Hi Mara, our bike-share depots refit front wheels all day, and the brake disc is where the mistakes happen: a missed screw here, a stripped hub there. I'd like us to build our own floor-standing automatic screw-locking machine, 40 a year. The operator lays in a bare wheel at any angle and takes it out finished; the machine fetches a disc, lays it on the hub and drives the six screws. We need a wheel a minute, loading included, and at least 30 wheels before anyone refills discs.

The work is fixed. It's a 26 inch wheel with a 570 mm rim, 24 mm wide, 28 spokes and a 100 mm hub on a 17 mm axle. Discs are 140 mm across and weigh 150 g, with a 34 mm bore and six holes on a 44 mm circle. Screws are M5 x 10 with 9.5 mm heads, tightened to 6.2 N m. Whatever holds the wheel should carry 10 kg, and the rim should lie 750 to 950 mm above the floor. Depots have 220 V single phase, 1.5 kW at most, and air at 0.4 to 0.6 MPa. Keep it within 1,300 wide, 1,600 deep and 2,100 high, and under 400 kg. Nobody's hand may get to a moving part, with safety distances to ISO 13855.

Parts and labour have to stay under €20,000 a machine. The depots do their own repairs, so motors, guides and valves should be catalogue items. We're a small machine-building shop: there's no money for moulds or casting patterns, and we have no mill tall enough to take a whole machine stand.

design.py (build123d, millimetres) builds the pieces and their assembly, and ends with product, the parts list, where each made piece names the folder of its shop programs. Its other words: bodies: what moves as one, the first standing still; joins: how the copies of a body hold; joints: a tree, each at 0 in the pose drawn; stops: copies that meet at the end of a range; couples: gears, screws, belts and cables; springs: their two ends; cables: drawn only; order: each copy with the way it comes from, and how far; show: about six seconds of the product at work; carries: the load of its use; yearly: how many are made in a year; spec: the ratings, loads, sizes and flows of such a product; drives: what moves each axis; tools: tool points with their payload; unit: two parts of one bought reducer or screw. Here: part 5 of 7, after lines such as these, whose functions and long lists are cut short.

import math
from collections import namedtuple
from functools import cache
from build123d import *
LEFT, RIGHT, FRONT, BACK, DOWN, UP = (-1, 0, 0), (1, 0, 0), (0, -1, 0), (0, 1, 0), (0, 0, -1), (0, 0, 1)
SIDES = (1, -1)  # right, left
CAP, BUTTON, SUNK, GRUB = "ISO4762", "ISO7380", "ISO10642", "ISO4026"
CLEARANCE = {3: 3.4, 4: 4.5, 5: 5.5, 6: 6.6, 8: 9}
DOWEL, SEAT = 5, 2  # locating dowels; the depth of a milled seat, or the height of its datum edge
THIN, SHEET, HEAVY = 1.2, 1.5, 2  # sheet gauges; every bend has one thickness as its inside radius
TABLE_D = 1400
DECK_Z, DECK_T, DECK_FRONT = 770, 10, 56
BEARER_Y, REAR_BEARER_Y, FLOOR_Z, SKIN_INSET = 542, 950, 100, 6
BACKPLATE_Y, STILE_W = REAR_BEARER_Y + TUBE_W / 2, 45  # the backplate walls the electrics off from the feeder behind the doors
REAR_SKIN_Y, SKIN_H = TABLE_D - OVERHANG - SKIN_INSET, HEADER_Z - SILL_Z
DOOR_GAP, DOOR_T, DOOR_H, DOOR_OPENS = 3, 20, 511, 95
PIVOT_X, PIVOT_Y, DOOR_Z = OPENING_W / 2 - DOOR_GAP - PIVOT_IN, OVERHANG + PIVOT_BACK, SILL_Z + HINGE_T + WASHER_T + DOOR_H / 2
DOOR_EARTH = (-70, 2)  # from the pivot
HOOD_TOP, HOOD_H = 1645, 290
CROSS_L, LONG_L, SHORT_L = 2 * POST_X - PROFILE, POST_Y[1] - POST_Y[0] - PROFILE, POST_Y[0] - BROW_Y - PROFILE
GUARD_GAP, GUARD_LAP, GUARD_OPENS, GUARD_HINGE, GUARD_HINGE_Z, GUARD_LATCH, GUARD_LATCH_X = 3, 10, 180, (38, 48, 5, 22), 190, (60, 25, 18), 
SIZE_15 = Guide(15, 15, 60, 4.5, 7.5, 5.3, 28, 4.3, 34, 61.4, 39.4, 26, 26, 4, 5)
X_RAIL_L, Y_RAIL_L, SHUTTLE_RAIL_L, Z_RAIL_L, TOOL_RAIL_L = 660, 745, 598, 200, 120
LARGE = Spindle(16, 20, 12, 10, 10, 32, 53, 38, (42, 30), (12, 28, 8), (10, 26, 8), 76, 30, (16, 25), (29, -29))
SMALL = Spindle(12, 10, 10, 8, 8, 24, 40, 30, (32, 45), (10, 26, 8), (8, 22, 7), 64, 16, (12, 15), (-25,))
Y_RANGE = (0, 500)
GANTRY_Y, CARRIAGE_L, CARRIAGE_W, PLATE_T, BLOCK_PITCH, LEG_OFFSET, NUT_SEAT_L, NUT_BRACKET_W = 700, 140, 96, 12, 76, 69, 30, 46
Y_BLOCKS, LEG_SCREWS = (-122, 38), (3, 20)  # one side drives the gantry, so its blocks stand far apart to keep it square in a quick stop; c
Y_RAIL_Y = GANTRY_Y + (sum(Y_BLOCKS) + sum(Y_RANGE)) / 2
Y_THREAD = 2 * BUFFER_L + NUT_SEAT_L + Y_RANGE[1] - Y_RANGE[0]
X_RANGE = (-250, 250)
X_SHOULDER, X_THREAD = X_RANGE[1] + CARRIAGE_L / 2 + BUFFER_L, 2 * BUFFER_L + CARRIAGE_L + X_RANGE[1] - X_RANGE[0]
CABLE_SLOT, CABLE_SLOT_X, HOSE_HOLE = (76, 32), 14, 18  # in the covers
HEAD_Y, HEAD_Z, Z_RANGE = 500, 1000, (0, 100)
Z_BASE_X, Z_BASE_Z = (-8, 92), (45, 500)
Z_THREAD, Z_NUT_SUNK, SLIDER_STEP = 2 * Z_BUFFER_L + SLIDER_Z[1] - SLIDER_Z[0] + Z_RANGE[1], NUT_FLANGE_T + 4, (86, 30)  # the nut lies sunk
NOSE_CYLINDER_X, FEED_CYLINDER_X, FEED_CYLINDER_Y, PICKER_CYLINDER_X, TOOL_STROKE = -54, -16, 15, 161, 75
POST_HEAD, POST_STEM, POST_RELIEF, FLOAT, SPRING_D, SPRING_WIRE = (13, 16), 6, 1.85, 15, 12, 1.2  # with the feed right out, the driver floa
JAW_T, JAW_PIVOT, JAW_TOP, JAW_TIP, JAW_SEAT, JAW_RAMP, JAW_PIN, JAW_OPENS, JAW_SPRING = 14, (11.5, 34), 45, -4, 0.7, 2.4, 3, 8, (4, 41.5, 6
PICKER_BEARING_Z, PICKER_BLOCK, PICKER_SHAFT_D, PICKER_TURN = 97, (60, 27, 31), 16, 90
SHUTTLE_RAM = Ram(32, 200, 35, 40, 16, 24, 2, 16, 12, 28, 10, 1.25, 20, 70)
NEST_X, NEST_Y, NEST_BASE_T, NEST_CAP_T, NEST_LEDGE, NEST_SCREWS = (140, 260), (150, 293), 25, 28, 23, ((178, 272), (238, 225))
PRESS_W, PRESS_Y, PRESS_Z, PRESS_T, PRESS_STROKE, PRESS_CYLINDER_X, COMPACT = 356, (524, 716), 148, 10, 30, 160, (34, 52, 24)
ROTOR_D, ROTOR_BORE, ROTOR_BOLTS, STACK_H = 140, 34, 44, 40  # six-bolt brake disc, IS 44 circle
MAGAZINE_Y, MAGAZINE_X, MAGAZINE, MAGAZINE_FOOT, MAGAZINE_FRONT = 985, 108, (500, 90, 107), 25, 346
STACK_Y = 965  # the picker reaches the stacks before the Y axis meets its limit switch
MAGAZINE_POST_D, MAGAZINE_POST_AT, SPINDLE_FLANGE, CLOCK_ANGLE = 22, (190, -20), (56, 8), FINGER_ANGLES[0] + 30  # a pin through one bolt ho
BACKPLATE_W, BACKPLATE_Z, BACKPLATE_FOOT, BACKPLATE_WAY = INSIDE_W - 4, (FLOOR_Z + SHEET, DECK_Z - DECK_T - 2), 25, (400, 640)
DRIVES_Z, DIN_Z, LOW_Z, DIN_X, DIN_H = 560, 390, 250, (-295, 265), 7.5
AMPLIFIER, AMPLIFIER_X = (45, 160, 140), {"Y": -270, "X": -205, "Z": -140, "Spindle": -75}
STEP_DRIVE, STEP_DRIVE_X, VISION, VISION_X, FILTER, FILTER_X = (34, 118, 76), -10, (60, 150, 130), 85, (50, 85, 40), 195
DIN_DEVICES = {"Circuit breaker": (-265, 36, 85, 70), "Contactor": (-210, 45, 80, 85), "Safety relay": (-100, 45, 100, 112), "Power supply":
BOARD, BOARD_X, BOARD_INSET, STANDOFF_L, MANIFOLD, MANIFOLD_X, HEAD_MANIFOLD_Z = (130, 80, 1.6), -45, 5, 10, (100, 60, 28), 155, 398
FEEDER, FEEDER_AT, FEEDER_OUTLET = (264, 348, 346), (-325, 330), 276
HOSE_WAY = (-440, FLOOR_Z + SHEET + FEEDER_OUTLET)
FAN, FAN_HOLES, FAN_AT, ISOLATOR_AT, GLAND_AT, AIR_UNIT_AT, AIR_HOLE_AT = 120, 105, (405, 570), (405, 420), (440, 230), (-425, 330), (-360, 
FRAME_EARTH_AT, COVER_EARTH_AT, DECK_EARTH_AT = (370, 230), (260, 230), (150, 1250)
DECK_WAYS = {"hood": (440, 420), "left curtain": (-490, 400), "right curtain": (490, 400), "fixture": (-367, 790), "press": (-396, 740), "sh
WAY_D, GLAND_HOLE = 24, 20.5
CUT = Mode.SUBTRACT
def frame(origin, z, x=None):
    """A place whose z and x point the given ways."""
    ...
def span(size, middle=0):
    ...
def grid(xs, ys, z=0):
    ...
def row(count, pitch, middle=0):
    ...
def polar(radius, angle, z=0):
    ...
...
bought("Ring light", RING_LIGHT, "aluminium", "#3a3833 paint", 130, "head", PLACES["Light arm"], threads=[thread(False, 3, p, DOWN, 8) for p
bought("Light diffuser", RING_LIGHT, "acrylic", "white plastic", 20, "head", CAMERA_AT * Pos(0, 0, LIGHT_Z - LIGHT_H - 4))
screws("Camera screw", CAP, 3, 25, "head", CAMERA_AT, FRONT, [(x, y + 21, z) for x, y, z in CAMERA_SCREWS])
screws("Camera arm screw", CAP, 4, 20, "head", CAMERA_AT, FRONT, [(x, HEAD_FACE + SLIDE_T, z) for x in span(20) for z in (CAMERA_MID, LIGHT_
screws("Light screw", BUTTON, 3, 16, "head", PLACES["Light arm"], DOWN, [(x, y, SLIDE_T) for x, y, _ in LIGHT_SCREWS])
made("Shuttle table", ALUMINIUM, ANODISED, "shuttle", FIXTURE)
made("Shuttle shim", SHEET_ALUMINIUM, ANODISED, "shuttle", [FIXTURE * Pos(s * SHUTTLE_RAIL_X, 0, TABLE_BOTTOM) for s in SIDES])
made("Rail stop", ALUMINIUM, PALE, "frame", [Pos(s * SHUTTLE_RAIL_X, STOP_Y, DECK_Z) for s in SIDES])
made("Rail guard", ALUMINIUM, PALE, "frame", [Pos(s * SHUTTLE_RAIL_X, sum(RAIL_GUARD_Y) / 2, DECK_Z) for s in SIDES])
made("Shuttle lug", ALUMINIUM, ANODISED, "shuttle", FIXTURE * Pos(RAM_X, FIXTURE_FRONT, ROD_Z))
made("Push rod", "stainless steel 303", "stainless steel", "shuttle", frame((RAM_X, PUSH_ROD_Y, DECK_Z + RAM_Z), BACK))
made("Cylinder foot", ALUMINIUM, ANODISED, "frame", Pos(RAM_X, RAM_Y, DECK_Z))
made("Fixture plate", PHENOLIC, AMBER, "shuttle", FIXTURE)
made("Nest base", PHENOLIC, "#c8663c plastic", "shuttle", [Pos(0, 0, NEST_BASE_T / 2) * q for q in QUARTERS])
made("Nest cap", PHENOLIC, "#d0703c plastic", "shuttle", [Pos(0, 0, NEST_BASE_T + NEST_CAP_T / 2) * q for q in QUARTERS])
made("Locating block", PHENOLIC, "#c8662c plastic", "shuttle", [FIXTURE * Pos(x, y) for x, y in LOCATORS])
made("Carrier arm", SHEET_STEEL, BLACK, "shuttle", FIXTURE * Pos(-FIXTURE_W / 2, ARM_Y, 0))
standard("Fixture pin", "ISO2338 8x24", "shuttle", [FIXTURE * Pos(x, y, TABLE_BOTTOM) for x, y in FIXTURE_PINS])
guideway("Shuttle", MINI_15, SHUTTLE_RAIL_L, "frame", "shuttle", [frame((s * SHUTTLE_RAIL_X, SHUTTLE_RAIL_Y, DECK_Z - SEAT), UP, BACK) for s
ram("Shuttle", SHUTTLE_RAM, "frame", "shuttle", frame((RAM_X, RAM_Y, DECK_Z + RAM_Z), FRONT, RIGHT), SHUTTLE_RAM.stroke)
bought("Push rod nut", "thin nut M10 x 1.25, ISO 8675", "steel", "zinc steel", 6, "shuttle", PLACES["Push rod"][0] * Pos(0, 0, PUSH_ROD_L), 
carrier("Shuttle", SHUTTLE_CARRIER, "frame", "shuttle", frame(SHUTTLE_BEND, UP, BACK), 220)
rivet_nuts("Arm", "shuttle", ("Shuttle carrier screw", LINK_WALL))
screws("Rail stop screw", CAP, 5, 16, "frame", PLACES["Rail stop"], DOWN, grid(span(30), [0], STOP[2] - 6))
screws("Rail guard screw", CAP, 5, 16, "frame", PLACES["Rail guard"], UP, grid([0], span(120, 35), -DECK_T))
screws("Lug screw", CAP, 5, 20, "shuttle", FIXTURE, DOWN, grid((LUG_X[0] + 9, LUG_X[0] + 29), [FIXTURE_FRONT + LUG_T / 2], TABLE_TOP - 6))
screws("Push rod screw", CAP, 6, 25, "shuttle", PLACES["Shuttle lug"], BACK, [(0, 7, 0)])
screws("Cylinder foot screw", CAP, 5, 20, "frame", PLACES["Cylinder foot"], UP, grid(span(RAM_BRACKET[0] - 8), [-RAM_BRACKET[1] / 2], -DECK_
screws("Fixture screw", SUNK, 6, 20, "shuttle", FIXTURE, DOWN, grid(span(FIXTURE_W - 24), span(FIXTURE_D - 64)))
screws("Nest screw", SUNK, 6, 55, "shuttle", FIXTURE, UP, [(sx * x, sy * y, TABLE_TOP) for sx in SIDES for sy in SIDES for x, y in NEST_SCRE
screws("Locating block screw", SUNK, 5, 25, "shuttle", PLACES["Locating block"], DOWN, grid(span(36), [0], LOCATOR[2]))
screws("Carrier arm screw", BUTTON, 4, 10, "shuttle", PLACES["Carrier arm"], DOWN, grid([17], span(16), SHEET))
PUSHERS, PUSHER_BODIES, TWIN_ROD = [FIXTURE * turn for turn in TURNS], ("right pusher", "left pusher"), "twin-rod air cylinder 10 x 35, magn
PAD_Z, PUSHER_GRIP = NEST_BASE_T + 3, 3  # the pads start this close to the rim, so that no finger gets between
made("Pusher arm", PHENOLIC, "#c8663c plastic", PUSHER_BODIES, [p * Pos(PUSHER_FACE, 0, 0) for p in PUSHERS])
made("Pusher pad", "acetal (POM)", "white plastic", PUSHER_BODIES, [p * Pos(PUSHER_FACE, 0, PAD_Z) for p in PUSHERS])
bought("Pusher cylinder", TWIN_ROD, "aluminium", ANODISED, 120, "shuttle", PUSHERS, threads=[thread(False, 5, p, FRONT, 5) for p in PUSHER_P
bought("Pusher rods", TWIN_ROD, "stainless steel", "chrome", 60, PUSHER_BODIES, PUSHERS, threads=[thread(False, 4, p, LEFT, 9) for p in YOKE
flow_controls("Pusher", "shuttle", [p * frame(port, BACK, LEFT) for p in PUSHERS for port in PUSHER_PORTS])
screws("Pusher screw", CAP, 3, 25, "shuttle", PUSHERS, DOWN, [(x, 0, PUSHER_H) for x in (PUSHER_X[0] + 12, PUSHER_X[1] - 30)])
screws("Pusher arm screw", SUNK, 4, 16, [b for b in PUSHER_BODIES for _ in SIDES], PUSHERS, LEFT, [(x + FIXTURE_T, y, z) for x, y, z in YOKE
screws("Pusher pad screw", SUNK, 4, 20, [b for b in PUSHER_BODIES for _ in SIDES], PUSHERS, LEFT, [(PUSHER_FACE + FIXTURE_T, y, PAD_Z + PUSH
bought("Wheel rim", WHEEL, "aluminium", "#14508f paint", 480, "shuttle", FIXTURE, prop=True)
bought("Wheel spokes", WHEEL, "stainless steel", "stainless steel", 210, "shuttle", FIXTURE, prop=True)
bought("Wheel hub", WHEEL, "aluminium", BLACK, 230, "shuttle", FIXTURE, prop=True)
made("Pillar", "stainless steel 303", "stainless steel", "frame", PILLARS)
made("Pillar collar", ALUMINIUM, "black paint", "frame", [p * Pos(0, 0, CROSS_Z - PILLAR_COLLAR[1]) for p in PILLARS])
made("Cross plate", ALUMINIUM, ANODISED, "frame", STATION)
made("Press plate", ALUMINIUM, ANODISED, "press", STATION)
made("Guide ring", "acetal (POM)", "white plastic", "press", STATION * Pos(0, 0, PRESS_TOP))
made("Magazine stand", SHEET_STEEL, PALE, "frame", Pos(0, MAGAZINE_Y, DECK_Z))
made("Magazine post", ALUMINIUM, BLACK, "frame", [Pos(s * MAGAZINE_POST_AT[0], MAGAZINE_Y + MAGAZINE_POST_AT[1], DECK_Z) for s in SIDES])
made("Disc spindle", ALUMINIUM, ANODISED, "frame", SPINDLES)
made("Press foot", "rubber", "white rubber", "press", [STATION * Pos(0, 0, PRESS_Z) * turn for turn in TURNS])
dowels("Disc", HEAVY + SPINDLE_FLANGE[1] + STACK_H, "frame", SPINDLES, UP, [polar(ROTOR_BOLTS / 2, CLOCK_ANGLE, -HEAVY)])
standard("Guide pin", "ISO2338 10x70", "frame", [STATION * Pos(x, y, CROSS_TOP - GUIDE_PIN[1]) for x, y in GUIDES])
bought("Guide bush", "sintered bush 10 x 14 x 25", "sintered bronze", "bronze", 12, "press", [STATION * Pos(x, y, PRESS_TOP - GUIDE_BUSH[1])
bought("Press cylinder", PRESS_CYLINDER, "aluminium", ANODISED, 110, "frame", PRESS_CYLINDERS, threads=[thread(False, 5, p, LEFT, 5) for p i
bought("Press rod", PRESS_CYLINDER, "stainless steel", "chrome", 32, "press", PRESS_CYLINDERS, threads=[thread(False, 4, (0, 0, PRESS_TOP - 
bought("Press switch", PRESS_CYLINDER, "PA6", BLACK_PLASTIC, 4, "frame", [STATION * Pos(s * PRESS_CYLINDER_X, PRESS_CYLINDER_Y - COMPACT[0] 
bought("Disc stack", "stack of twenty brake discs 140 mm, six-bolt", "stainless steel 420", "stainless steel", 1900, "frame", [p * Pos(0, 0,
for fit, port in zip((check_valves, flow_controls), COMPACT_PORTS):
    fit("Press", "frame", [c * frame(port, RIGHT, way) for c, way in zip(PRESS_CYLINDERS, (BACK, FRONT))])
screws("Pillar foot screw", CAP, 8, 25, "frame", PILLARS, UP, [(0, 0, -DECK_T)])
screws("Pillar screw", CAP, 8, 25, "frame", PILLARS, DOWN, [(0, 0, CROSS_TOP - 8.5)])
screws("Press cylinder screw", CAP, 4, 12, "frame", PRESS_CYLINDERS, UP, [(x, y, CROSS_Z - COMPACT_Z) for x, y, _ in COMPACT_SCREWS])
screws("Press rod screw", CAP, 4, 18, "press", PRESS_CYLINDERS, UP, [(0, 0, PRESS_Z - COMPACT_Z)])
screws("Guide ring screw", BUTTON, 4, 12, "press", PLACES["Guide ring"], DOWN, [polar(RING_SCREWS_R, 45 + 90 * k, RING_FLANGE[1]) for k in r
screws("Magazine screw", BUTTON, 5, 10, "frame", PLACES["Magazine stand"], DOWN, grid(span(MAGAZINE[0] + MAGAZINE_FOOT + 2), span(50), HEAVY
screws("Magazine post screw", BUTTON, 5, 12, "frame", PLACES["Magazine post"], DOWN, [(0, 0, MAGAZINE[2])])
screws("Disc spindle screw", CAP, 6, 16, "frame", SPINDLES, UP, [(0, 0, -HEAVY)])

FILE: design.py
def make_magazine_stand():
    (width, depth, height), a = MAGAZINE, MAGAZINE[0] / 2 - HEAVY
    with BuildPart() as stand:
        extrude(folded([(-width / 2 - MAGAZINE_FOOT, 0), (-a, 0), (-a, height - HEAVY), (a, height - HEAVY), (a, 0), (width / 2 + MAGAZINE_FOOT, 0)], HEAVY, Plane.XZ), depth / 2 - 5, BACK, both=True)
        extrude(folded([(-depth / 2 + HEAVY, 10), (-depth / 2 + HEAVY, height - HEAVY), (0, height - HEAVY)], HEAVY, Plane.YZ), MAGAZINE_FRONT / 2, RIGHT, both=True)
        for s in SIDES:  # slots in the front
            for x in span(28, s * MAGAZINE_X):
                block(span(5, x), span(2 * HEAVY, -depth / 2), (30, height - 25), CUT)
        bore(grid(span(30), [-depth / 2], 60), BACK, CLEARANCE[5], HEAVY)
        bore([Vector(polar(ROTOR_BOLTS / 2, CLOCK_ANGLE, height)) + (s * MAGAZINE_X, STACK_Y - MAGAZINE_Y, 0) for s in SIDES], DOWN, DOWEL + 0.2, HEAVY)
        cleared("Magazine stand", "Magazine screw", "Magazine post screw", "Disc spindle screw")
    return stand.part


@cache
def make_magazine_post():
    with BuildPart() as post:
        boss((0, 0, 0), UP, MAGAZINE_POST_D, MAGAZINE[2] - HEAVY)
        tapped("Magazine post", "Magazine post screw")
    return post.part


@cache
def make_disc_spindle():
    r, (flange_d, flange_t) = ROTOR_BORE / 2 - 0.1, SPINDLE_FLANGE
    top = flange_t + STACK_H + 2
    with BuildPart() as spindle:
        turned([(0, 0), (flange_d / 2, 0), (flange_d / 2, flange_t), (r, flange_t), (r, top - 2), (r - 2, top), (0, top)])
        reamed("Disc spindle", "Disc", pressed=True)
        tapped("Disc spindle", "Disc spindle screw")
    return spindle.part


@cache
def make_disc_stack():
    with BuildPart() as stack:
        with BuildSketch():
            Circle(ROTOR_D / 2)
            Circle(ROTOR_BORE / 2, mode=CUT)
            with PolarLocations(ROTOR_BOLTS / 2, 6, CLOCK_ANGLE):
                Circle(2.65, mode=CUT)
            with PolarLocations(43, 6):
                SlotOverall(34, 17, rotation=65, mode=CUT)
        extrude(amount=STACK_H)
    return stack.part


# ---------------------------------------------------------------- Controls, air and feeder

def on_backplate(x, z, out=0):
    """A place on the backplate: x to the right as seen from behind, y up, z toward the rear cover."""
    return frame((-x, BACKPLATE_Y + HEAVY + out, z), BACK, LEFT)


def on_rear_skin(at, inside):
    return frame((at[0], REAR_SKIN_Y - THIN * inside, at[1]), FRONT if inside else BACK, RIGHT if inside else LEFT)


def plate_unit(name, sold_as, size, finish, grams, places):
    """A unit that two screws hold by its ears."""
    bought(name, sold_as, "aluminium and plastics", finish, grams, "frame", places)
    screws(f"{name} screw", CAP, 4, 12, "frame", places, DOWN, grid([0], span(size[1] + 12), 3))


def din_unit(name, sold_as, finish, grams, count=1):
    x, width, _, _ = DIN_DEVICES[name]
    bought(name, sold_as, "PC-ABS V0", finish, grams, "frame", [on_backplate(x + k * (width + 5), DIN_Z, DIN_H) for k in range(count)])


def manifold(name, body, place, sold_as, screw_l):
    bought(f"{name} valves", sold_as, "aluminium", "#d8d8d2 plastic", 420, body, place)
    screws(f"{name} valve screw", CAP, 4, screw_l, body, place, DOWN, grid(span(MANIFOLD[0] - 14), [0], 12))


BOARD_AT, BOARD_HOLES = on_backplate(BOARD_X, LOW_Z, STANDOFF_L), grid(span(BOARD[0] - 2 * BOARD_INSET), span(BOARD[1] - 2 * BOARD_INSET))
EARTH_STUDS = [on_backplate(MANIFOLD_X + 110, LOW_Z), on_rear_skin(FRAME_EARTH_AT, True),
               *[frame((s * (PIVOT_X + DOOR_EARTH[0]), PIVOT_Y + DOOR_EARTH[1], DOOR_Z + DOOR_H / 2 - THIN), DOWN, LEFT) for s in SIDES],
               Pos(0, THIN, 0) * on_rear_skin(COVER_EARTH_AT, True), frame((*DECK_EARTH_AT, DECK_Z - DECK_T), DOWN, RIGHT)]
EARTHED = ("frame", "frame", *DOORS, "frame", "frame")  # backplate, frame, both doors, rear cover, deck; the coat is masked under each washer
CABINET_VALVES, HEAD_VALVES = on_backplate(MANIFOLD_X, LOW_Z), HEAD * frame((sum(Z_BASE_X) / 2, Z_BACK, HEAD_MANIFOLD_Z), BACK, LEFT)
FEEDER_PLACE, FEEDER_FEET = Pos(*FEEDER_AT, FLOOR_Z + SHEET), grid(span(FEEDER[0] - 40), span(FEEDER[1] - 40))
FAN_SCREWS, ISOLATOR_SCREWS, AIR_UNIT_SCREWS = grid(span(FAN_HOLES), span(FAN_HOLES)), grid(span(36), span(36)), grid(span(40), [0])
HOSE_CLIPS = [Pos(x, y, HOOD_TOP) for x, y in ((-165, 760), (DECK_WAYS["hose"][0], 1100))]
made("Backplate", "galvanised steel DX51D", "zinc steel", "frame", on_backplate(0, 0))
made("Valve board", "FR4", "green plastic", "frame", BOARD_AT)
bought("DIN rail", "top hat rail EN 60715, 35 x 7.5, 560 long", "steel", "zinc steel", 180, "frame", on_backplate(sum(DIN_X) / 2, DIN_Z))
plate_unit("Servo drive", "AC servo drive 400 W 220 V, 2.8 A, 10 A peak, pulse and serial input, quick stop and safe torque off", AMPLIFIER, "dark grey plastic", 800, [on_backplate(x, DRIVES_Z) for x in AMPLIFIER_X.values()])
plate_unit("Stepper drive", "closed-loop stepper drive 24 V, 5 A peak, with safe torque off", STEP_DRIVE, BLACK, 280, on_backplate(STEP_DRIVE_X, DRIVES_Z))
plate_unit("Vision computer", "fanless vision computer 24 V 30 W with light output", VISION, ANODISED, 1200, on_backplate(VISION_X, DRIVES_Z))
plate_unit("Mains filter", "mains filter 250 V 10 A", FILTER, "zinc steel", 260, on_backplate(FILTER_X, DRIVES_Z))
din_unit("Circuit breaker", "miniature circuit breaker 2-pole C10, 230 V", "white plastic", 220)
din_unit("Contactor", "contactor 12 A, coil 24 V", "dark grey plastic", 330, 2)
din_unit("Safety relay", "configurable safety relay 24 V, 10 ms, for emergency stop, light curtain, guard switches and two-hand control, with delayed outputs", "yellow plastic", 260)
din_unit("Power supply", "DIN rail power supply 230 V to 24 V 240 W, 10 A", ANODISED, 800)
din_unit("Controller", "PLC with four pulse axes and serial link, 24 V 20 W, 32 inputs, 16 outputs", "dark grey plastic", 600)
din_unit("Terminal block", "terminal block row, 16 poles with earth and fuse terminals, 24 A", "grey plastic", 150)

manifold("Cabinet", "frame", CABINET_VALVES, "manifold with one closed-centre 5/3 and three 5/2 solenoid valves and a through gallery, 24 V 2 W", 20)
manifold("Head", "saddle", HEAD_VALVES, "manifold with three 5/2 solenoid valves, vacuum ejector with check valve and switch, and terminal for 12 sensors, 24 V 2 W", 20)
bought("Board standoff", "hexagon standoff M3 x 10, male and female", "brass", "brass", 2, "frame", [BOARD_AT * Pos(*p) for p in BOARD_HOLES], threads=[thread(False, 3, (0, 0, 0), DOWN, 7), thread(True, 3, (0, 0, -STANDOFF_L), DOWN, 5)])
bought("Screw feeder", "blow screw feeder 264 x 348 x 346 for M5, 230 V 40 W", "steel", PALE, 12000, "frame", FEEDER_PLACE, threads=[thread(False, 5, p, UP, 12) for p in FEEDER_FEET])
bought("Fan", "axial fan 120 x 120 x 25, 24 V 3 W, with guard", "PBT", BLACK_PLASTIC, 170, "frame", on_rear_skin(FAN_AT, True), threads=[thread(False, 4, p, UP, 10) for p in FAN_SCREWS])
bought("Isolator", "main switch 16 A 230 V, 2-pole, plate 48 x 48", "PA6", "red plastic", 110, "frame", on_rear_skin(ISOLATOR_AT, True), threads=[thread(False, 4, p, UP, 10) for p in ISOLATOR_SCREWS])
bought("Isolator handle", "snap-on red handle for main switch, lockable", "PA6", "red plastic", 14, "frame", on_rear_skin(ISOLATOR_AT, False))
bought("Air grommet", "rubber grommet for a 20.5 hole in 1.2 sheet, bore 16.5", "rubber", "black rubber", 1.2, "frame", on_rear_skin(AIR_HOLE_AT, False))
bought("Air unit", "filter regulator G1/4 with gauge, shut-off, soft-start and dump valve 24 V 2 W, 0.4 to 0.6 MPa", "aluminium", "grey plastic", 380, "frame", on_rear_skin(AIR_UNIT_AT, False), threads=[thread(False, 4, p, UP, 10) for p in AIR_UNIT_SCREWS])
bought("Mains gland", "cable gland M20 with strain relief", "PA6", BLACK_PLASTIC, 14, "frame", on_rear_skin(GLAND_AT, False), threads=[thread(True, 20, (0, 0, 0), DOWN, 9, 1.5)])
bought("Gland nut", "lock nut M20 x 1.5 for cable glands", "PA6", BLACK_PLASTIC, 3, "frame", on_rear_skin(GLAND_AT, True), threads=[thread(False, 20, (0, 0, 0), UP, 5, 1.5)])
bought("Hose clip", "nylon P-clip for 13 mm hose", "PA6", "white plastic", 2, "frame", HOSE_CLIPS)
bought("Deck grommet", "rubber grommet for a 24 hole in a 10 plate, bore 20", "rubber", "black rubber", 3, "frame", [Pos(x, y, DECK_Z) for x, y in DECK_WAYS.values()])
bought("Backplate grommet", "rubber grommet for a slot 76 x 32 in 2 sheet", "rubber", "black rubber", 6, "frame", [on_backplate(s * BACKPLATE_WAY[0], BACKPLATE_WAY[1]) for s in SIDES])
bought("Feeder hose grommet", "rubber grommet for an 18 hole in 2 sheet, bore 14", "rubber", "black rubber", 1.2, "frame", on_backplate(-HOSE_WAY[0], HOSE_WAY[1]))
screws("Backplate screw", CAP, 4, 12, "frame", WORLD, FRONT, grid(row(4, 300), [BACKPLATE_Y + HEAVY], TOP_RAIL_Z))
screws("Backplate foot screw", CAP, 4, 12, "frame", WORLD, DOWN, grid(row(4, 300), [BACKPLATE_Y - BACKPLATE_FOOT / 2 - 2], BACKPLATE_Z[0] + HEAVY))
bought("Earth lock washer", "serrated lock washer DIN 6798 for M5", "spring steel", "zinc steel", 0.4, EARTHED, EARTH_STUDS)
bought("Earth lug", "earth ring lug M5 for 2.5 mm2", "copper", "tin", 1, EARTHED, [stud * Pos(0, 0, 1) for stud in EARTH_STUDS])
standard("Earth nut", "ISO4032 M5", EARTHED, [stud * Pos(0, 0, 2) for stud in EARTH_STUDS])
screws("Earth screw", BUTTON, 5, 10, EARTHED[:5], [stud * Pos(0, 0, -t) for stud, t in zip(EARTH_STUDS, (HEAVY, *[THIN] * 4))], UP, [(0, 0, 0)])
screws("Deck earth screw", BUTTON, 5, 20, "frame", EARTH_STUDS[5], UP, [(0, 0, -DECK_T)])

screws("DIN rail screw", BUTTON, 4, 10, "frame", PLACES["DIN rail"], DOWN, grid(row(3, 270), [0], 1))
screws("Board screw", CAP, 3, 6, "frame", BOARD_AT, DOWN, [(x, y, BOARD[2]) for x, y, _ in BOARD_HOLES])
screws("Feeder screw", BUTTON, 5, 10, "frame", FEEDER_PLACE, UP, [(x, y, -SHEET) for x, y, _ in FEEDER_FEET])
screws("Hose clip screw", BUTTON, 4, 10, "frame", HOSE_CLIPS, DOWN, [(-15, 0, SHEET)])
standard("Hose clip nut", "ISO10511 M4", "frame", [clip * frame((-15, 0, -2), DOWN) for clip in HOSE_CLIPS])
standard("Standoff nut", "ISO4032 M3", "frame", [standoff * frame((0, 0, -STANDOFF_L - HEAVY), DOWN) for standoff in PLACES["Board standoff"]])
rivet_nuts("Bearer", "frame", ("Backplate screw", HEAVY))
rivet_nuts("Floor", "frame", ("Backplate foot screw", HEAVY))
rivet_nuts("Backplate", "frame", *[(f"{unit} screw", 3) for unit in ("Servo drive", "Stepper drive", "Vision computer", "Mains filter")], ("DIN rail screw", 1), ("Cabinet valve screw", 12))
for unit, seats in (("Fan", FAN_SCREWS), ("Isolator", ISOLATOR_SCREWS), ("Air unit", AIR_UNIT_SCREWS)):
    screws(f"{unit} screw", BUTTON, 4, 8, "frame", PLACES[unit], UP, [(x, y, -THIN) for x, y, _ in seats])


def make_backplate():
    foot, top = BACKPLATE_Z
    with BuildPart() as plate:
        extrude(folded([(top, 0), (foot, 0), (foot, -HEAVY - BACKPLATE_FOOT)], HEAVY, Plane.YZ), BACKPLATE_W / 2, RIGHT, both=True)
        bore([(BOARD_X + x, LOW_Z + y, 0) for x, y, _ in BOARD_HOLES], DOWN, CLEARANCE[3], HEAVY)
        for s in SIDES:
            extrude(rounded(span(CABLE_SLOT[0], s * BACKPLATE_WAY[0]), span(CABLE_SLOT[1], BACKPLATE_WAY[1]), HOSE_HOLE / 2), HEAVY, DOWN, mode=CUT)
        bore((-HOSE_WAY[0], HOSE_WAY[1], 0), DOWN, HOSE_HOLE, HEAVY)
        cleared("Backplate", "Backplate screw", "Backplate foot screw", "Earth screw")
        riveted("Backplate", "Backplate", 4)
    return plate.part


@cache
def make_earth_lug():
    with BuildPart() as lug:
        boss((0, 0, 0), UP, 10, 1)
        block(span(4), (0, 12), (0, 1))
        boss((0, 8, 2.2), BACK, 4.4, 8)
        bore((0, 0, 0), UP, 5.3, 1)
    return lug.part


def make_valve_board():
    with BuildPart() as board:
        block(span(BOARD[0]), span(BOARD[1]), (0, BOARD[2]))
        bore(BOARD_HOLES, UP, 3.2, BOARD[2])
    return board.part


def make_din_rail():
    half = [(13.5, 0), (13.5, DIN_H - 1), (17.5, DIN_H - 1), (17.5, DIN_H), (12.5, DIN_H), (12.5, 1)]
    with BuildPart() as rail:
        extrude(outline(half + [(-y, z) for y, z in half[::-1]], Plane.YZ), (DIN_X[1] - DIN_X[0]) / 2, RIGHT, both=True)
        cleared("DIN rail", "DIN rail screw")
    return rail.part


@cache
def make_plate_unit(size):
    width, height, depth = size
    with BuildPart() as unit:
        block(span(width), span(height), (0, depth))
        block(span(width), span(height + 24), (0, 3))
        bore(grid([0], span(height + 12)), UP, CLEARANCE[4], 3)
        for z in row(4, depth / 8, depth / 2.5):  # cooling ribs
            block((width / 2 - 5, width / 2), span(height), span(depth / 20, z), CUT)
        for y in row(3, height / 3.3):  # keyed plugs
            block(span(width / 2), span(height / 5, y), (depth, depth + 10))
    return unit.part


@cache
def make_din_unit(name):
    _, width, height, depth = DIN_DEVICES[name]
    with BuildPart() as unit:
        block(span(width), span(height), (-3, 0.7 * depth))
        block(span(width), span(height / 2), (0, depth))
        block(span(width), span(35), (-1, 0), CUT)
        block(span(width), span(34), (-3, 0), CUT)  # the clips reach 0.5 behind the rail
        bore(grid(row(max(int(width / 12), 2), 10), span(0.76 * height), 0.7 * depth), DOWN, 5, 5)  # terminals
    return unit.part


@cache
def make_manifold():
    width, height, depth = MANIFOLD
    with BuildPart() as valves:
        block(span(width), span(height), (0, 12))
        for x in row(4, 17):
            block(span(15, x), span(height), (12, depth))
        bore(grid(span(width - 14), [0]), UP, CLEARANCE[4], 12)
    return valves.part


@cache
def make_board_standoff():
    with BuildPart() as standoff:
        extrude(hexagon(5.5), STANDOFF_L, DOWN)
        boss((0, 0, -STANDOFF_L), DOWN, 3, 5)
        bore((0, 0, 0), DOWN, 3, 7)
    return standoff.part


def make_screw_feeder():
    width, depth, height = FEEDER
    with BuildPart() as feeder:
        boss(FEEDER_FEET, UP, 24, 12)
        extrude(outline([(-depth / 2, 12), (depth / 2, 12), (depth / 2, height - 10), (-60, height - 10), (-depth / 2, height - 90)], Plane.YZ), width / 2, RIGHT, both=True)
        block(span(width - 30), (-45, depth / 2 - 15), (height - 10, height))  # hopper lid
        boss((0, depth / 2, FEEDER_OUTLET), BACK, 16, 20)  # hose outlet
        bore(FEEDER_FEET, UP, 5, 12)
    return feeder.part


def make_fan():
    with BuildPart() as fan:
        extrude(rounded(span(FAN), span(FAN), 6), 25, UP)
        bore((0, 0, 0), UP, FAN - 6, 25)
        boss((0, 0, 2), UP, 44, 23)
        for angle in range(0, 180, 30):  # guard bars
            with Locations(Rot(0, 0, angle)):
                block(span(FAN - 4), span(3), (22, 25))
        bore(FAN_SCREWS, UP, 4, 10)
    return fan.part


def make_isolator():
    with BuildPart() as switch:
        block(span(48), span(48), (0, 55))
        turned([(0, 0), (5, 0), (5, -18), (4.7, -18), (4.7, -21), (5, -21), (5, -23), (4.5, -26), (0, -26)])  # spindle, with the handle's groove
        block(span(10), (3.5, 5), (-26, -4), CUT)  # flat
        bore(ISOLATOR_SCREWS, UP, 4, 10)
    return switch.part


def make_isolator_handle():
    with BuildPart() as handle:
        boss((0, 0, 0), UP, 32, 10)
        extrude(rounded(span(14), span(28), 4), 28, UP)
        turned([(0, 0), (5.05, 0), (5.05, 18 - THIN), (4.75, 18.3 - THIN), (4.75, 21 - THIN), (5.05, 21 - THIN), (5.05, 26 - THIN), (0, 26 - THIN)], CUT)
        block(span(10), (3.55, 6), (4, 26 - THIN))  # on the spindle's flat
    return handle.part


def make_air_unit():
    with BuildPart() as unit:
        block(span(54), span(40), (0, 44))
        boss((0, -20, 22), FRONT, 36, 85)  # bowl
        boss((0, 20, 22), BACK, 30, 50)  # knob
        boss((0, 0, 44), UP, 38, 16)  # gauge
        bore(AIR_UNIT_SCREWS, UP, 4, 10)
    return unit.part


def make_mains_gland():
    with BuildPart() as gland:
        extrude(hexagon(24), 6, UP)
        turned([(0, -9), (10, -9), (10, 0), (11.5, 0), (11.5, 20), (8, 25), (0, 25)])
        bore((0, 0, -9), UP, 9, 34)
    return gland.part


@cache
def make_hose_clip():
    with BuildPart() as clip:
        boss((0, -6, -8.5), BACK, 17, 12)
        block((-21, 0), span(12), (-2, 0))
        bore((0, -6, -8.5), BACK, 13, 12)
        cleared("Hose clip", "Hose clip screw")
    return clip.part


@cache
def make_deck_grommet():
    r = WAY_D / 2
    with BuildPart() as grommet:
        turned([(r - 2, 1.5), (r + 3, 1.5), (r + 3, 0), (r, 0), (r, -DECK_T), (r + 0.7, -DECK_T), (r - 1, -DECK_T - 3), (r - 2, -DECK_T - 3)])
    return grommet.part


# ---------------------------------------------------------------- Joins and order of assembly

def copies(names):
    """"Leg" stands for all legs, "Leg-2" for that one, "Leg-1-2" for the first two; commas part the names."""
    found = []
    for name in names.split(", "):
        piece, *numbers = name.split("-")
        first, last = (int(numbers[0]), int(numbers[-1])) if numbers else (1, len(PLACES[piece]))
        found += NAMES[piece][first - 1:last]
    return found


def place_of(copy):
    piece, number = copy.split("-")
    return COPIES[piece][int(number) - 1]


def way_of(place, local=UP):
    return [round(c, 4) + 0 for c in (place * Pos(*local)).position - place.position]


def joined(kind, first, second):
    """Joins the copies pair by pair; a shorter list is shared out evenly."""
    a, b = copies(first), copies(second)
    count = max(len(a), len(b))
    return [[a[k * len(a) // count], b[k * len(b) // count], kind] for k in range(count)]


def start(names):
    return [{"put": copies(names)}]


def put(names, way, travel):
    return [{"put": copies(names), "from": list(way), "travel": travel}]


def each(names, local, travel):
    """Copies that come each along an axis of its own."""
    steps = {}
    for copy in copies(names):
        steps.setdefault(tuple(way_of(place_of(copy), local)), []).append(copy)
    return [{"put": same, "from": list(way), "travel": travel} for way, same in steps.items()]


def fasten(names):
    return [step for name in names.split(", ") for step in each(name, UP, SCREWS[name.split("-")[0]][2] + 12)]


def reach_in(names, *moves):
    """Screws and rivet nuts that are brought to their holes round a corner."""
    steps = each(names, UP, 15) if names.endswith("rivet nut") else fasten(names)
    return [{"put": step["put"], "path": [[step["travel"] * c for c in step["from"]], *map(list, moves)]} for step in steps]


def group(name, steps, way, travel):
    """What is built on the bench, and then put in as one."""
    return [{"group": name, "steps": steps}, {"put": [f"@{name}"], "from": list(way), "travel": travel}]


JOINS = (
    joined("weld", "Foot plate", "Leg") + joined("weld", "Sill", "Leg-1-2") + joined("weld", "Rear rail-1", "Leg-3-4") + joined("weld", "Rear rail-2", "Leg-3-4")
    + [join for k in range(4) for join in joined("weld", f"Side rail-{k + 1}", f"Leg-{k % 2 + 1}, Leg-{k % 2 + 3}")]
    + [join for bar in ("Header", "Deck bearer-1", "Deck bearer-2") for join in joined("weld", bar, "Side rail-3-4")]
    + joined("weld", "Floor bearer", "Side rail-1-2") + joined("weld", "Floor", "Side rail-1-2, Sill, Rear rail-1, Floor bearer")
    + joined("weld", "Side skin", "Side rail-1-2") + joined("weld", "Side skin", "Side rail-3-4") + joined("weld", "Rear skin", "Rear rail, Leg-3-4")
    + joined("weld", "Stile", "Side rail-1-2") + joined("weld", "Stile", "Side rail-3-4")
    + joined("weld", "Deck pad-1-6", "Side rail-3-4") + joined("weld", "Deck pad-7-8", "Header") + joined("weld", "Deck pad-9-11", "Deck bearer, Rear rail-2")
    + joined("weld", "Deck pad-12-13", "Side rail-3-4") + joined("weld", "Apron", "Side skirt")
    + joined("weld", "Door stop", "Sill") + joined("weld", "Door stay", "Door")
    + joined("weld", "Lower pivot, Upper pivot", "Lower hinge plate, Upper hinge plate")  # pressed in, then plug-welded from the back and ground flush
    + joined("crimp", "Sill rivet nut, Catch rivet nut", "Sill") + joined("crimp", "Header rivet nut", "Header") + joined("crimp", "Apron rivet nut", "Apron")
    + joined("crimp", "Bearer rivet nut", "Deck bearer-1") + joined("crimp", "Backplate rivet nut", "Backplate") + joined("crimp", "Floor rivet nut", "Floor") + joined("crimp", "Skin rivet nut", "Rear skin")
    + joined("crimp", "Shelf rivet nut", "Carrier shelf") + joined("crimp", "Arm rivet nut", "Carrier arm")
    + joined("press", "End cap", "Brow post")  # its plug has crush ribs
    + joined("press", "Jaw pin", "Nose") + joined("press", "Fixture pin", "Shuttle table") + joined("press", "Guide pin", "Cross plate") + joined("press", "Guide bush", "Press plate")
    + joined("press", "Y dowel, X dowel, Z dowel", "Support-1, Beam, Z base") + joined("press", "Z base dowel, Head plate dowel", "Z base, Head plate")
    + joined("press", "Leg dowel", "Gantry leg-1-2") + joined("press", "Disc dowel", "Disc spindle")
    + joined("glue", "Deck shim", "Deck pad") + joined("glue", "Press foot", "Press plate") + joined("glue", "Cover corner", "Right cover, Left cover")
    + joined("glue", "Feed tube", "Nose")  # retaining compound
    + joined("snap", "Touchscreen", "Front panel")  # its four panel clips are drawn up by screws
    + joined("snap", "Bit", "Screwdriver spindle") + joined("snap", "Door pull", "Door") + joined("snap", "Power switch", "Button plate") + joined("snap", "Deck grommet", "Deck")
    + joined("snap", "Cable grommet, Hose grommet", "Right cover, Left cover") + joined("snap", "Air grommet", "Rear skin") + joined("snap", "Beam grommet", "Beam")
    + joined("snap", "Post strip, Brow strip, Bar strip", "Post-1-2, Brow post, Cross bar-3, Cross bar-5") + joined("snap", "Backplate grommet, Feeder hose grommet", "Backplate")
    + joined("snap", ", ".join(DIN_DEVICES), "DIN rail") + joined("snap", "Isolator handle", "Isolator")
    + [join for a in "XYZ" for join in joined("clamp", f"{a} coupling", f"{a} ball screw, {a} motor rotor") + joined("snap", f"{a} circlip", f"{a} ball screw")]
    + joined("clamp", "Picker coupling", "Picker shaft, Picker motor rotor")
    + joined("rests", "Wheel rim", "Nest base") + joined("rests", "Disc stack", "Disc spindle"))


def rails(name):
    return each(f"{name} rail", UP, 90) + fasten(f"{name} rail screw")


def bearing_pair(name, way):
    return [step for k in (1, 2) for step in put(f"{name} bearing outer ring-{k}, {name} bearing inner ring-{k}", way, 30)]


def drive_steps(a, at, length, housing, motor_block_, tail_block_, retainer):
    """The screw gets its nut's housing, then the motor's end, then the tail."""
    ahead, back, count = way_of(at), way_of(at, DOWN), len(PLACES[f"{a} buffer"]) // 2
    return (start(f"{a} ball screw, {a} ball nut") + put(housing, back, length + 80) + fasten(f"{a} nut screw")
            + group(f"{a} motor end", start(motor_block_) + bearing_pair(a, ahead) + put(retainer, ahead, 20) + fasten(f"{a} retainer screw") + put(f"{a} buffer-1-{count}", ahead, 20), back, 90)
            + put(f"{a} lock nut", back, 80) + put(f"{a} coupling", back, 70) + put(f"{a} motor case, {a} motor rotor", back, 50) + fasten(f"{a} motor screw, {a} coupling screw")
            + put(f"{a} tail bearing outer ring, {a} tail bearing inner ring", ahead, 30) + put(f"{a} circlip", ahead, 20)
            + group(f"{a} tail end", start(tail_block_) + put(f"{a} buffer-{count + 1}-{2 * count}", back, 20), ahead, 60))


def seat_steps(a):
    """The dowels and limit switches that stand in a drive's seat."""
    return each(f"{a} dowel, {a} limit switch", UP, 40) + each(f"{a} switch nut", UP, 15)


def earth_steps(k, screw):
    return fasten(screw) + [step for part in ("lock washer", "lug", "nut") for step in each(f"Earth {part}-{k}", UP, 70)]


def bar(kind, k, nuts=""):
    """A hood bar with its slot nuts in and its end screws started, slid down the posts' slots."""
    ends = k if kind == "Short" else f"{2 * k - 1}-{2 * k}"
    slid = put(nuts, way_of(place_of(f"{kind} bar-{k}")), CROSS_L) if nuts else []
    return group(f"{kind} bar {k}", start(f"{kind} bar-{k}") + slid + fasten(f"{kind} bar screw-{ends}"), UP, HOOD_TOP - DECK_Z + 20)


WELDED_FRAME = (
    start("Foot plate") + put("Leg", UP, 30) + put("Side rail-1-2, Sill, Rear rail-1", UP, 700) + put("Floor", UP, 700) + put("Floor bearer", UP, 700)
    + put("Side rail-3-4, Rear rail-2", UP, 80) + put("Header, Deck bearer", UP, 80) + put("Stile-1", RIGHT, 60) + put("Stile-2", LEFT, 60) + each("Side skin, Rear skin", DOWN, 40) + put("Deck pad, Door stop", UP, 20)
    + each("Sill rivet nut, Catch rivet nut, Skin rivet nut", UP, 15) + reach_in("Header rivet nut", (0, -150, 0)) + reach_in("Bearer rivet nut, Floor rivet nut", (0, 80, 0), (0, 0, 700)) + put("Deck shim", UP, 20)
    + [step for k in range(1, 5) for step in group(f"foot {k}", start(f"Levelling foot-{k}") + put(f"Foot nut-{k}", UP, 80), DOWN, 70)])

CONTROLS = (
    [{"group": "backplate", "steps": start("Backplate") + put("Backplate rivet nut, Backplate grommet, Feeder hose grommet", BACK, 15) + earth_steps(1, "Earth screw-1")
          + put("DIN rail, Servo drive, Stepper drive, Vision computer, Mains filter, Cabinet valves, Board standoff", BACK, 30)
          + fasten("DIN rail screw, Servo drive screw, Stepper drive screw, Vision computer screw, Mains filter screw, Cabinet valve screw")
          + put("Standoff nut", FRONT, 20) + put(", ".join(DIN_DEVICES) + ", Valve board", BACK, 30) + fasten("Board screw")}, {"put": ["@backplate"], "path": [[0, 0, 1], [0, 40, 0], [0, 0, 700]]}]
    + earth_steps(2, "Earth screw-2") + fasten("Backplate screw") + reach_in("Backplate foot screw", (0, -80, 0), (0, 0, 700))
    + [{"put": ["Screw feeder-1"], "path": [[0, -10, 0], [0, 0, 700]]}] + put("Fan, Isolator", FRONT, 60) + put("Air unit, Air grommet, Mains gland", BACK, 40) + [{"put": ["Gland nut-1"], "path": [[0, -100, 0], [0, 0, 600]]}]
    + fasten("Feeder screw, Fan screw, Isolator screw") + put("Isolator handle", BACK, 40) + reach_in("Air unit screw", (0, -80, 0), (0, 0, 500)))


def door_steps(k):
    """A door is built on the bench and hung standing open, so that its stay drops in behind the stop."""
    steps = (start(f"Door-{k}") + put(f"Door stay-{k}", BACK, 30) + put(f"Door pull-{k}, Pull end-{2 * k - 1}-{2 * k}", FRONT, 30) + earth_steps(k + 2, f"Earth screw-{k + 2}")
             + group(f"lower pivot {k}", start(f"Lower hinge plate-{k}") + put(f"Lower pivot-{k}", UP, 20) + put(f"Pivot washer-{k}", UP, 20), DOWN, 20)
             + group(f"upper pivot {k}", start(f"Upper hinge plate-{k}") + put(f"Upper pivot-{k}", DOWN, 20) + put(f"Pivot spacer-{k}", DOWN, 40), UP, 30))
    swing = {"at": list(DOOR_PLACES[k - 1].position), "axis": [0, 0, SIDES[k - 1]], "angle": 90}
    return [{"group": DOORS[k - 1], "steps": steps}, {"put": [f"@{DOORS[k - 1]}"], "turn": swing, "path": [[0, 0, 12], [0, -200, 0]]}]


DOOR_STEPS = put("Door catch", UP, 30) + fasten("Catch screw") + door_steps(1) + door_steps(2) + reach_in("Lower hinge screw", (0, 30, 0), (0, 0, 320), (0, 120, 0), (0, 0, 400)) + reach_in("Upper hinge screw", (0, 100, 0), (0, 0, 200))

DECK_STEPS = group(
    "deck", start("Deck") + earth_steps(6, "Deck earth screw") + put("Support, Rail guard, Deck grommet", UP, 30) + put("Housing end", UP, 320) + fasten("Support screw, Rail guard screw, Housing end screw, Housing foot screw") + seat_steps("Y")
    + group("Y drive", drive_steps("Y", Y_DRIVE, Y_THREAD, "Nut bracket", "Motor block-1", "Tail block-1", "Retainer-1"), RIGHT, 150) + fasten("Y seat screw")
    + each("Housing side-2-3", RIGHT, 40) + fasten("Housing side screw-5-12") + put("Pillar, Cylinder foot", UP, 30) + fasten("Pillar foot screw, Cylinder foot screw"), UP, 40
) + reach_in("Deck screw-1-3", (80, 0, 0)) + fasten("Deck screw-4-11") + each("Housing side-1, Housing side-4", RIGHT, 40) + fasten("Housing side screw-1-4, Housing side screw-13-16")

APRON_STEPS = group(
    "apron", start("Apron") + put("Side skirt-1", RIGHT, 20) + put("Side skirt-2", LEFT, 20) + each("Apron rivet nut", UP, 15)
    + each("Push button-6-7", UP, 50) + each("Panel nut-7-8", DOWN, 45)
    + group("button plate", start("Button plate") + each("Push button-1-5, Power switch, Emergency stop, Stop guard", UP, 50) + each("Panel nut-1-6", DOWN, 45), way_of(SLOPE), 50)
    + fasten("Button plate screw"), FRONT, TABLE_D + 20
) + put("Rear skirt", BACK, 20) + fasten("Apron screw, Right skirt screw, Left skirt screw, Rear skirt screw")

FIXTURE_STEPS = (
    start("Fixture plate") + put("Nest base, Locating block, Carrier arm", UP, 30) + put("Nest cap, Arm rivet nut", UP, 30) + fasten("Nest screw, Locating block screw, Carrier arm screw")
    + [step for k in (1, 2) for pair in [f"{2 * k - 1}-{2 * k}"] for step in group(
        PUSHER_BODIES[k - 1], start(f"Pusher cylinder-{k}, Pusher rods-{k}") + each(f"Pusher flow control-{pair}", UP, 15) + each(f"Pusher arm-{k}", RIGHT, 20) + put(f"Pusher pad-{k}", UP, 50)
        + fasten(f"Pusher arm screw-{pair}, Pusher pad screw-{pair}"), UP, 80)] + fasten("Pusher screw"))

SHUTTLE_STEPS = (
    rails("Shuttle") + put("Shuttle block-1, Shuttle block-3", BACK, 600) + put("Shuttle block-2, Shuttle block-4", BACK, 260)
    + put("Rail stop", UP, 30) + fasten("Rail stop screw") + put("Shuttle shim", UP, 30)
    + put("Shuttle cylinder, Shuttle rod", BACK, 260) + each("Shuttle flow control", UP, 20) + put("Push rod nut", FRONT, 40) + put("Push rod", FRONT, 40)
    + group("shuttle table", start("Shuttle table") + put("Fixture pin", UP, 30) + put("Shuttle lug", DOWN, 40) + fasten("Lug screw"), UP, 200) + fasten("Shuttle block screw, Push rod screw")
    + group("fixture", FIXTURE_STEPS, UP, 200) + fasten("Fixture screw")
    + [{"put": copies("Shuttle cable carrier, Shuttle carrier run"), "path": [[0, 0, 3], [0, -760, 0]]}] + fasten("Shuttle carrier screw, Shuttle anchor screw"))

STATION_STEPS = (
    group("magazine", start("Magazine stand") + [step for k in (1, 2) for step in group(f"disc spindle {k}", start(f"Disc spindle-{k}") + put(f"Disc dowel-{k}", UP, 20), UP, 30)]
          + put("Magazine post", DOWN, 120) + fasten("Disc spindle screw, Magazine post screw"), UP, 40) + fasten("Magazine screw") + put("Disc stack, Pillar collar", UP, 60)
    + group("cross plate", start("Cross plate") + put("Guide pin, Press cylinder, Press rod, Press switch", UP, 80) + fasten("Press cylinder screw") + each("Press check valve, Press flow control", UP, 20)
            + group("press plate", start("Press plate") + put("Guide bush, Guide ring", UP, 40) + put("Press foot", DOWN, 20) + fasten("Guide ring screw"), DOWN, 60) + fasten("Press rod screw"), UP, 200)
    + fasten("Pillar screw"))

# The wheel is lifted level over the caps, and passes under the press.
WHEEL_STEPS = [{"put": copies("Wheel rim, Wheel spokes, Wheel hub"), "path": [[0, 0, NEST_CAP_T + 0.5], [0, -100, 0], [0, 0, 5], [0, -650, 0]]}]

PICKER_STEPS = (
    start("Picker slide") + put("Picker block", BACK, 20) + fasten("Picker block screw, Picker slide screw") + put("Floating joint-2", UP, 40)
    + group("picker spindle", start("Picker housing") + bearing_pair("Picker", DOWN) + put("Retainer-4", DOWN, 20) + fasten("Picker retainer screw")
            + put("Picker home switch", DOWN, 40) + put("Picker switch nut", DOWN, 15) + put("Picker shaft", DOWN, 100)
            + put("Picker lock nut", UP, 80) + put("Picker coupling", UP, 30) + put("Picker collar", DOWN, 60) + fasten("Collar screw")
            + group("fingers", start("Finger disc") + put("Suction stem", DOWN, 20) + put("Vacuum fitting", UP, 20) + put("Suction cup", DOWN, 20), DOWN, 40) + fasten("Finger disc screw"), FRONT, 40)
    + put("Picker motor plate", FRONT, 80) + fasten("Picker mount screw") + put("Picker motor case, Picker motor stator, Picker motor rotor", UP, 40) + fasten("Picker motor screw, Picker coupling screw"))

DRIVER_STEPS = (
    group("nose slide", start("Nose slide") + rails("Feed") + put("Feed bracket, Depth sensor", FRONT, 20) + fasten("Feed bracket screw, Depth sensor screw, Nose slide screw") + put("Floating joint-1", UP, 60), FRONT, 100) + fasten("Nose block screw") + put("Feed block", DOWN, 170)
    + group("screwdriver", start("Driver mount") + put("Screwdriver flange, Screwdriver body, Screwdriver foot, Screwdriver cap, Screwdriver spindle, Screwdriver rotor", UP, 60) + fasten("Driver screw")
            + put("Bit", DOWN, 40) + put("Feed spring", UP, 260) + put("Spring post", UP, 280) + put("Post nut", DOWN, 20), FRONT, 100) + fasten("Feed block screw")
    + group("nose", start("Nose") + put("Feed tube", FEED_WAY, 30) + each("Jaw spring", UP, 30) + each("Jaw", RIGHT, 30) + put("Jaw pin", FRONT, 50), DOWN, 60) + fasten("Nose screw")
    + [step for k, name in enumerate(("Nose", "Picker", "Feed"), 1) for step in group(f"{name} cylinder", start(f"{name} cylinder, {name} rod") + put(f"Rod nut-{k}", DOWN, 20), UP, 300)]
    + each("Nose check valve, Picker check valve, Feed check valve, Nose flow control, Picker flow control, Feed flow control", UP, 20))

HEAD_STEPS = (
    group("head plate", start("Head plate") + put("Head plate dowel", BACK, 20) + rails("Nose") + rails("Picker") + put("Cylinder bracket", FRONT, 30) + fasten("Cylinder bracket screw")
          + group("ring light", start("Light arm") + put("Ring light, Light diffuser", DOWN, 20) + fasten("Light screw"), FRONT, 40)
          + group("camera", start("Camera arm") + put("Camera, Camera plug", FRONT, 20) + fasten("Camera screw") + put("Camera lens", DOWN, 10), FRONT, 120) + fasten("Camera arm screw"), FRONT, 40)
    + fasten("Head plate screw") + put("Nose block", DOWN, 200) + group("picker", PICKER_STEPS, DOWN, 320) + DRIVER_STEPS)

BEAM_STEPS = (
    start("Beam") + rails("X") + put("X block-1, X block-3", RIGHT, 650) + put("X block-2, X block-4", RIGHT, 600) + seat_steps("X")
    + group("X drive", drive_steps("X", X_DRIVE, X_THREAD, "Saddle", "Motor block-2", "Tail block-2", "Retainer-2"), FRONT, 100) + fasten("X seat screw, X block screw")
    + each("Beam end", RIGHT, 20) + fasten("Beam end screw") + put("Beam cover, Motor cover", FRONT, 30) + fasten("Beam cover screw, Motor cover screw")
    + group("Z base", start("Z base") + put("Z base dowel", BACK, 20) + rails("Z"), FRONT, 30) + fasten("Z base screw") + put("Z block-1", UP, 340) + put("Z block-2", UP, 300) + seat_steps("Z")
    + group("Z drive", drive_steps("Z", Z_DRIVE, Z_THREAD, "Z slider", "Z motor block", "Z tail block", "Retainer-3"), FRONT, 60) + fasten("Z seat screw, Z block screw")
    + put("Z cover", FRONT, 100) + put("Carrier shelf, Head valves", BACK, 40) + put("Shelf rivet nut", UP, 15) + fasten("Z cover screw, Shelf screw, Head valve screw")
    + put("Cable tray", UP, 60) + fasten("Tray screw") + put("Beam grommet", UP, 20) + put("X cable carrier, X carrier run", BACK, 120) + fasten("X carrier screw, X anchor screw") + HEAD_STEPS)

BEHIND_RAIL = Y_RAIL_Y + (Y_RAIL_L + SIZE_15.long) / 2 + 1.5  # the Y blocks are let down here, and slid on
GANTRY_STEPS = (
    rails("Y") + [{"put": copies(blocks), "path": [[0, BEHIND_RAIL - GANTRY_Y - y, 0], [0, 0, 60]]} for blocks, y in zip(("Y block-1, Y block-3", "Y block-2, Y block-4"), Y_BLOCKS)]
    + put("Y carriage", UP, 40) + fasten("Y block screw, Nut bracket screw") + put("Right cover, Left cover, Gantry leg-3-4", UP, 70) + fasten("Y cover screw") + put("Cable grommet, Hose grommet", UP, 60) + put("Cover corner", FRONT, 20)
    + [step for k in (1, 2) for step in group(f"gantry leg {k}", start(f"Gantry leg-{k}") + put(f"Leg dowel-{2 * k - 1}", DOWN, 20) + put(f"Leg dowel-{2 * k}", UP, 20), UP, 70)]
    + group("beam", BEAM_STEPS, UP, 200) + reach_in("Gantry leg screw-1-3, Gantry leg screw-7-9", (0, -700, 0))
    + reach_in("Gantry leg screw-4-6", (80, 0, 0)) + reach_in("Gantry leg screw-10-12", (-80, 0, 0)) + put("Y cable carrier, Y carrier run", FRONT, 800) + fasten("Y carrier screw, Y anchor screw"))

BROW_STEPS = (
    start("Brow post") + put("End cap", DOWN, 20) + bar("Cross", 3) + bar("Short", 1, "Bar joining nut-1-2") + bar("Short", 2, "Bar joining nut-3-4") + put("Soffit", BACK, 280)
    + group("front panel", start("Front panel") + put("Touchscreen, Screen glass", FRONT, 50), UP, 320) + put("Short panel", UP, 320)
    + bar("Cross", 5) + bar("Short", 3, "Bar joining nut-5-6") + bar("Short", 4, "Bar joining nut-7-8"))

POST_STEPS = put("Post", UP, 40) + fasten("Post screw") + bar("Cross", 1) + bar("Long", 1, "Side guard nut-1-3") + bar("Long", 2, "Side guard nut-7-9")


def guard_steps(k):
    """A rear guard gets its hinges, knob and actuator on the bench."""
    pair, four = f"{2 * k - 1}-{2 * k}", f"{4 * k - 3}-{4 * k}"
    return group(GUARDS[k - 1], start(f"Rear guard-{k}") + put(f"Guard hinge-{pair}, Post hinge-{pair}, Guard knob-{k}", BACK, 30) + put(f"Guard actuator-{k}", FRONT, 20)
                 + fasten(f"Guard hinge screw-{four}, Guard knob screw-{k}, Guard actuator screw-{pair}") + put(f"Guard hinge nut-{four}", FRONT, 20), BACK, 60)


HOOD_STEPS = (
    put("Hammer nut, Post joining nut, Post hinge nut", UP, 900) + put("Post strip", FRONT, 20)
    + bar("Cross", 2, "Guard switch nut") + bar("Long", 3, "Side guard nut-4-6") + bar("Long", 4, "Side guard nut-10-12") + put("Long panel, Rear panel", UP, 320) + bar("Cross", 4) + bar("Cross", 6) + bar("Long", 5) + bar("Long", 6)
    + group("brow", BROW_STEPS, UP, 320) + put("Joining plate-1, Joining plate-3", RIGHT, 20) + put("Joining plate-2, Joining plate-4", LEFT, 20) + fasten("Post joining screw, Bar joining screw")
    + put("Brow strip, Bar strip", FRONT, 20) + put("Light curtain-1, Curtain end-1-2", LEFT, 40) + put("Light curtain-2, Curtain end-3-4", RIGHT, 40) + fasten("Curtain screw")
    + group("roof", start("Roof") + put("Tower base, Tower lamp", UP, 20) + put("Hose clip", DOWN, 20) + fasten("Tower screw, Hose clip screw") + put("Tower nut, Hose clip nut", DOWN, 20), UP, 40) + fasten("Roof screw")
    + put("Guard switch", BACK, 60) + fasten("Guard switch screw") + each("Side guard", UP, 30) + fasten("Side guard screw") + guard_steps(1) + guard_steps(2) + fasten("Post hinge screw")
    + group("rear cover", start("Rear cover") + earth_steps(5, "Earth screw-5"), BACK, 60) + fasten("Rear cover screw"))

# Every screw on the gantry, head and shuttle gets medium thread lock, and every air and vacuum fitting thread sealant.
ORDER = WELDED_FRAME + CONTROLS + DOOR_STEPS + DECK_STEPS + APRON_STEPS + SHUTTLE_STEPS + STATION_STEPS + POST_STEPS + GANTRY_STEPS + HOOD_STEPS + WHEEL_STEPS


# ---------------------------------------------------------------- Axes

def joint(name, kind, on, moves, place, axis, travel=None, **words):
    return {"name": name, "type": kind, "on": on, "moves": moves, "at": list(place.position), "axis": list(axis), **({"range": list(travel)} if travel else {}), **words}


def stop(name, at, first, second):
    return {"joint": name, "at": at, "between": [first, second]}


def powered(name, fixed, moving, rated, peak, speed, **words):
    return {"joint": name, "by": [fixed, moving], "rated": rated, "peak": peak, "speed": speed, **words}


SCREW_AXES = (("Y", Y_DRIVE, LARGE, "frame", "gantry", BACK, Y_RANGE, -1), ("X", X_DRIVE, LARGE, "gantry", "saddle", RIGHT, X_RANGE, 1), ("Z", Z_DRIVE, SMALL, "saddle", "head", DOWN, Z_RANGE, -1))
AIR_AXES = (  # joint, on, moves, way, stroke, cylinder, rod, newtons at 5 bar
    ("nose stroke", "head", "nose slide", DOWN, TOOL_STROKE, "Nose cylinder-1", "Nose rod-1", 86),
    ("bit feed", "nose slide", "feed rod", DOWN, TOOL_STROKE, "Feed cylinder-1", "Feed rod-1", 86),
    ("picker stroke", "head", "picker slide", DOWN, TOOL_STROKE, "Picker cylinder-1", "Picker rod-1", 86),
    ("shuttle", "frame", "shuttle", BACK, SHUTTLE_RAM.stroke, "Shuttle cylinder-1", "Shuttle rod-1", 345),
    ("right pusher", "shuttle", "right pusher", LEFT, PUSHER_GRIP, "Pusher cylinder-1", "Pusher rods-1", 50),
    ("left pusher", "shuttle", "left pusher", RIGHT, PUSHER_GRIP, "Pusher cylinder-2", "Pusher rods-2", 50),  # both ranges end on the wheel; without one they run the whole stroke
    ("press", "frame", "press", DOWN, PRESS_STROKE, "Press cylinder-1", "Press rod-1", 2 * 118))
JOINTS = (
    [j for a, at, _, on, moves, way, travel, _ in SCREW_AXES for j in (joint(a, "slide", on, moves, at, way, travel), joint(f"{a} screw", "hinge", on, f"{a.lower()} screw", at, way_of(at)))]
    + [joint(name, "slide", on, moves, place_of(cylinder), way, (0, stroke)) for name, on, moves, way, stroke, cylinder, _, _ in AIR_AXES]
    + [joint("driver float", "slide", "feed rod", "driver", FEED_AT, UP, (0, FLOAT), after={"bit feed": 2 * FLOAT}),  # the driver has room to ride up on its spring once the feed is out
       joint("spindle", "hinge", "driver", "spindle", DRIVER_AT, DOWN), joint("driver rotor", "hinge", "driver", "driver rotor", DRIVER_AT, DOWN),
       joint("picker turn", "hinge", "picker slide", "picker", PICKER_AT, UP, (-PICKER_TURN, PICKER_TURN))]
    + [joint(jaw, "hinge", "nose slide", jaw, NOSE_AT * Pos(s * JAW_PIVOT[0], 0, JAW_PIVOT[1]), (0, -s, 0), (0, JAW_OPENS)) for jaw, s in zip(JAWS, SIDES)]
    + [joint(guard, "hinge", "frame", guard, place, (0, 0, -s), (0, GUARD_OPENS), holds_by="hand") for guard, place, s in zip(GUARDS, GUARD_HINGES[::2], SIDES)]
    + [joint(door, "hinge", "frame", door, place, (0, 0, s), (0, DOOR_OPENS), holds_by="hand") for door, place, s in zip(DOORS, DOOR_PLACES, SIDES)])  # a magnet keeps each shut
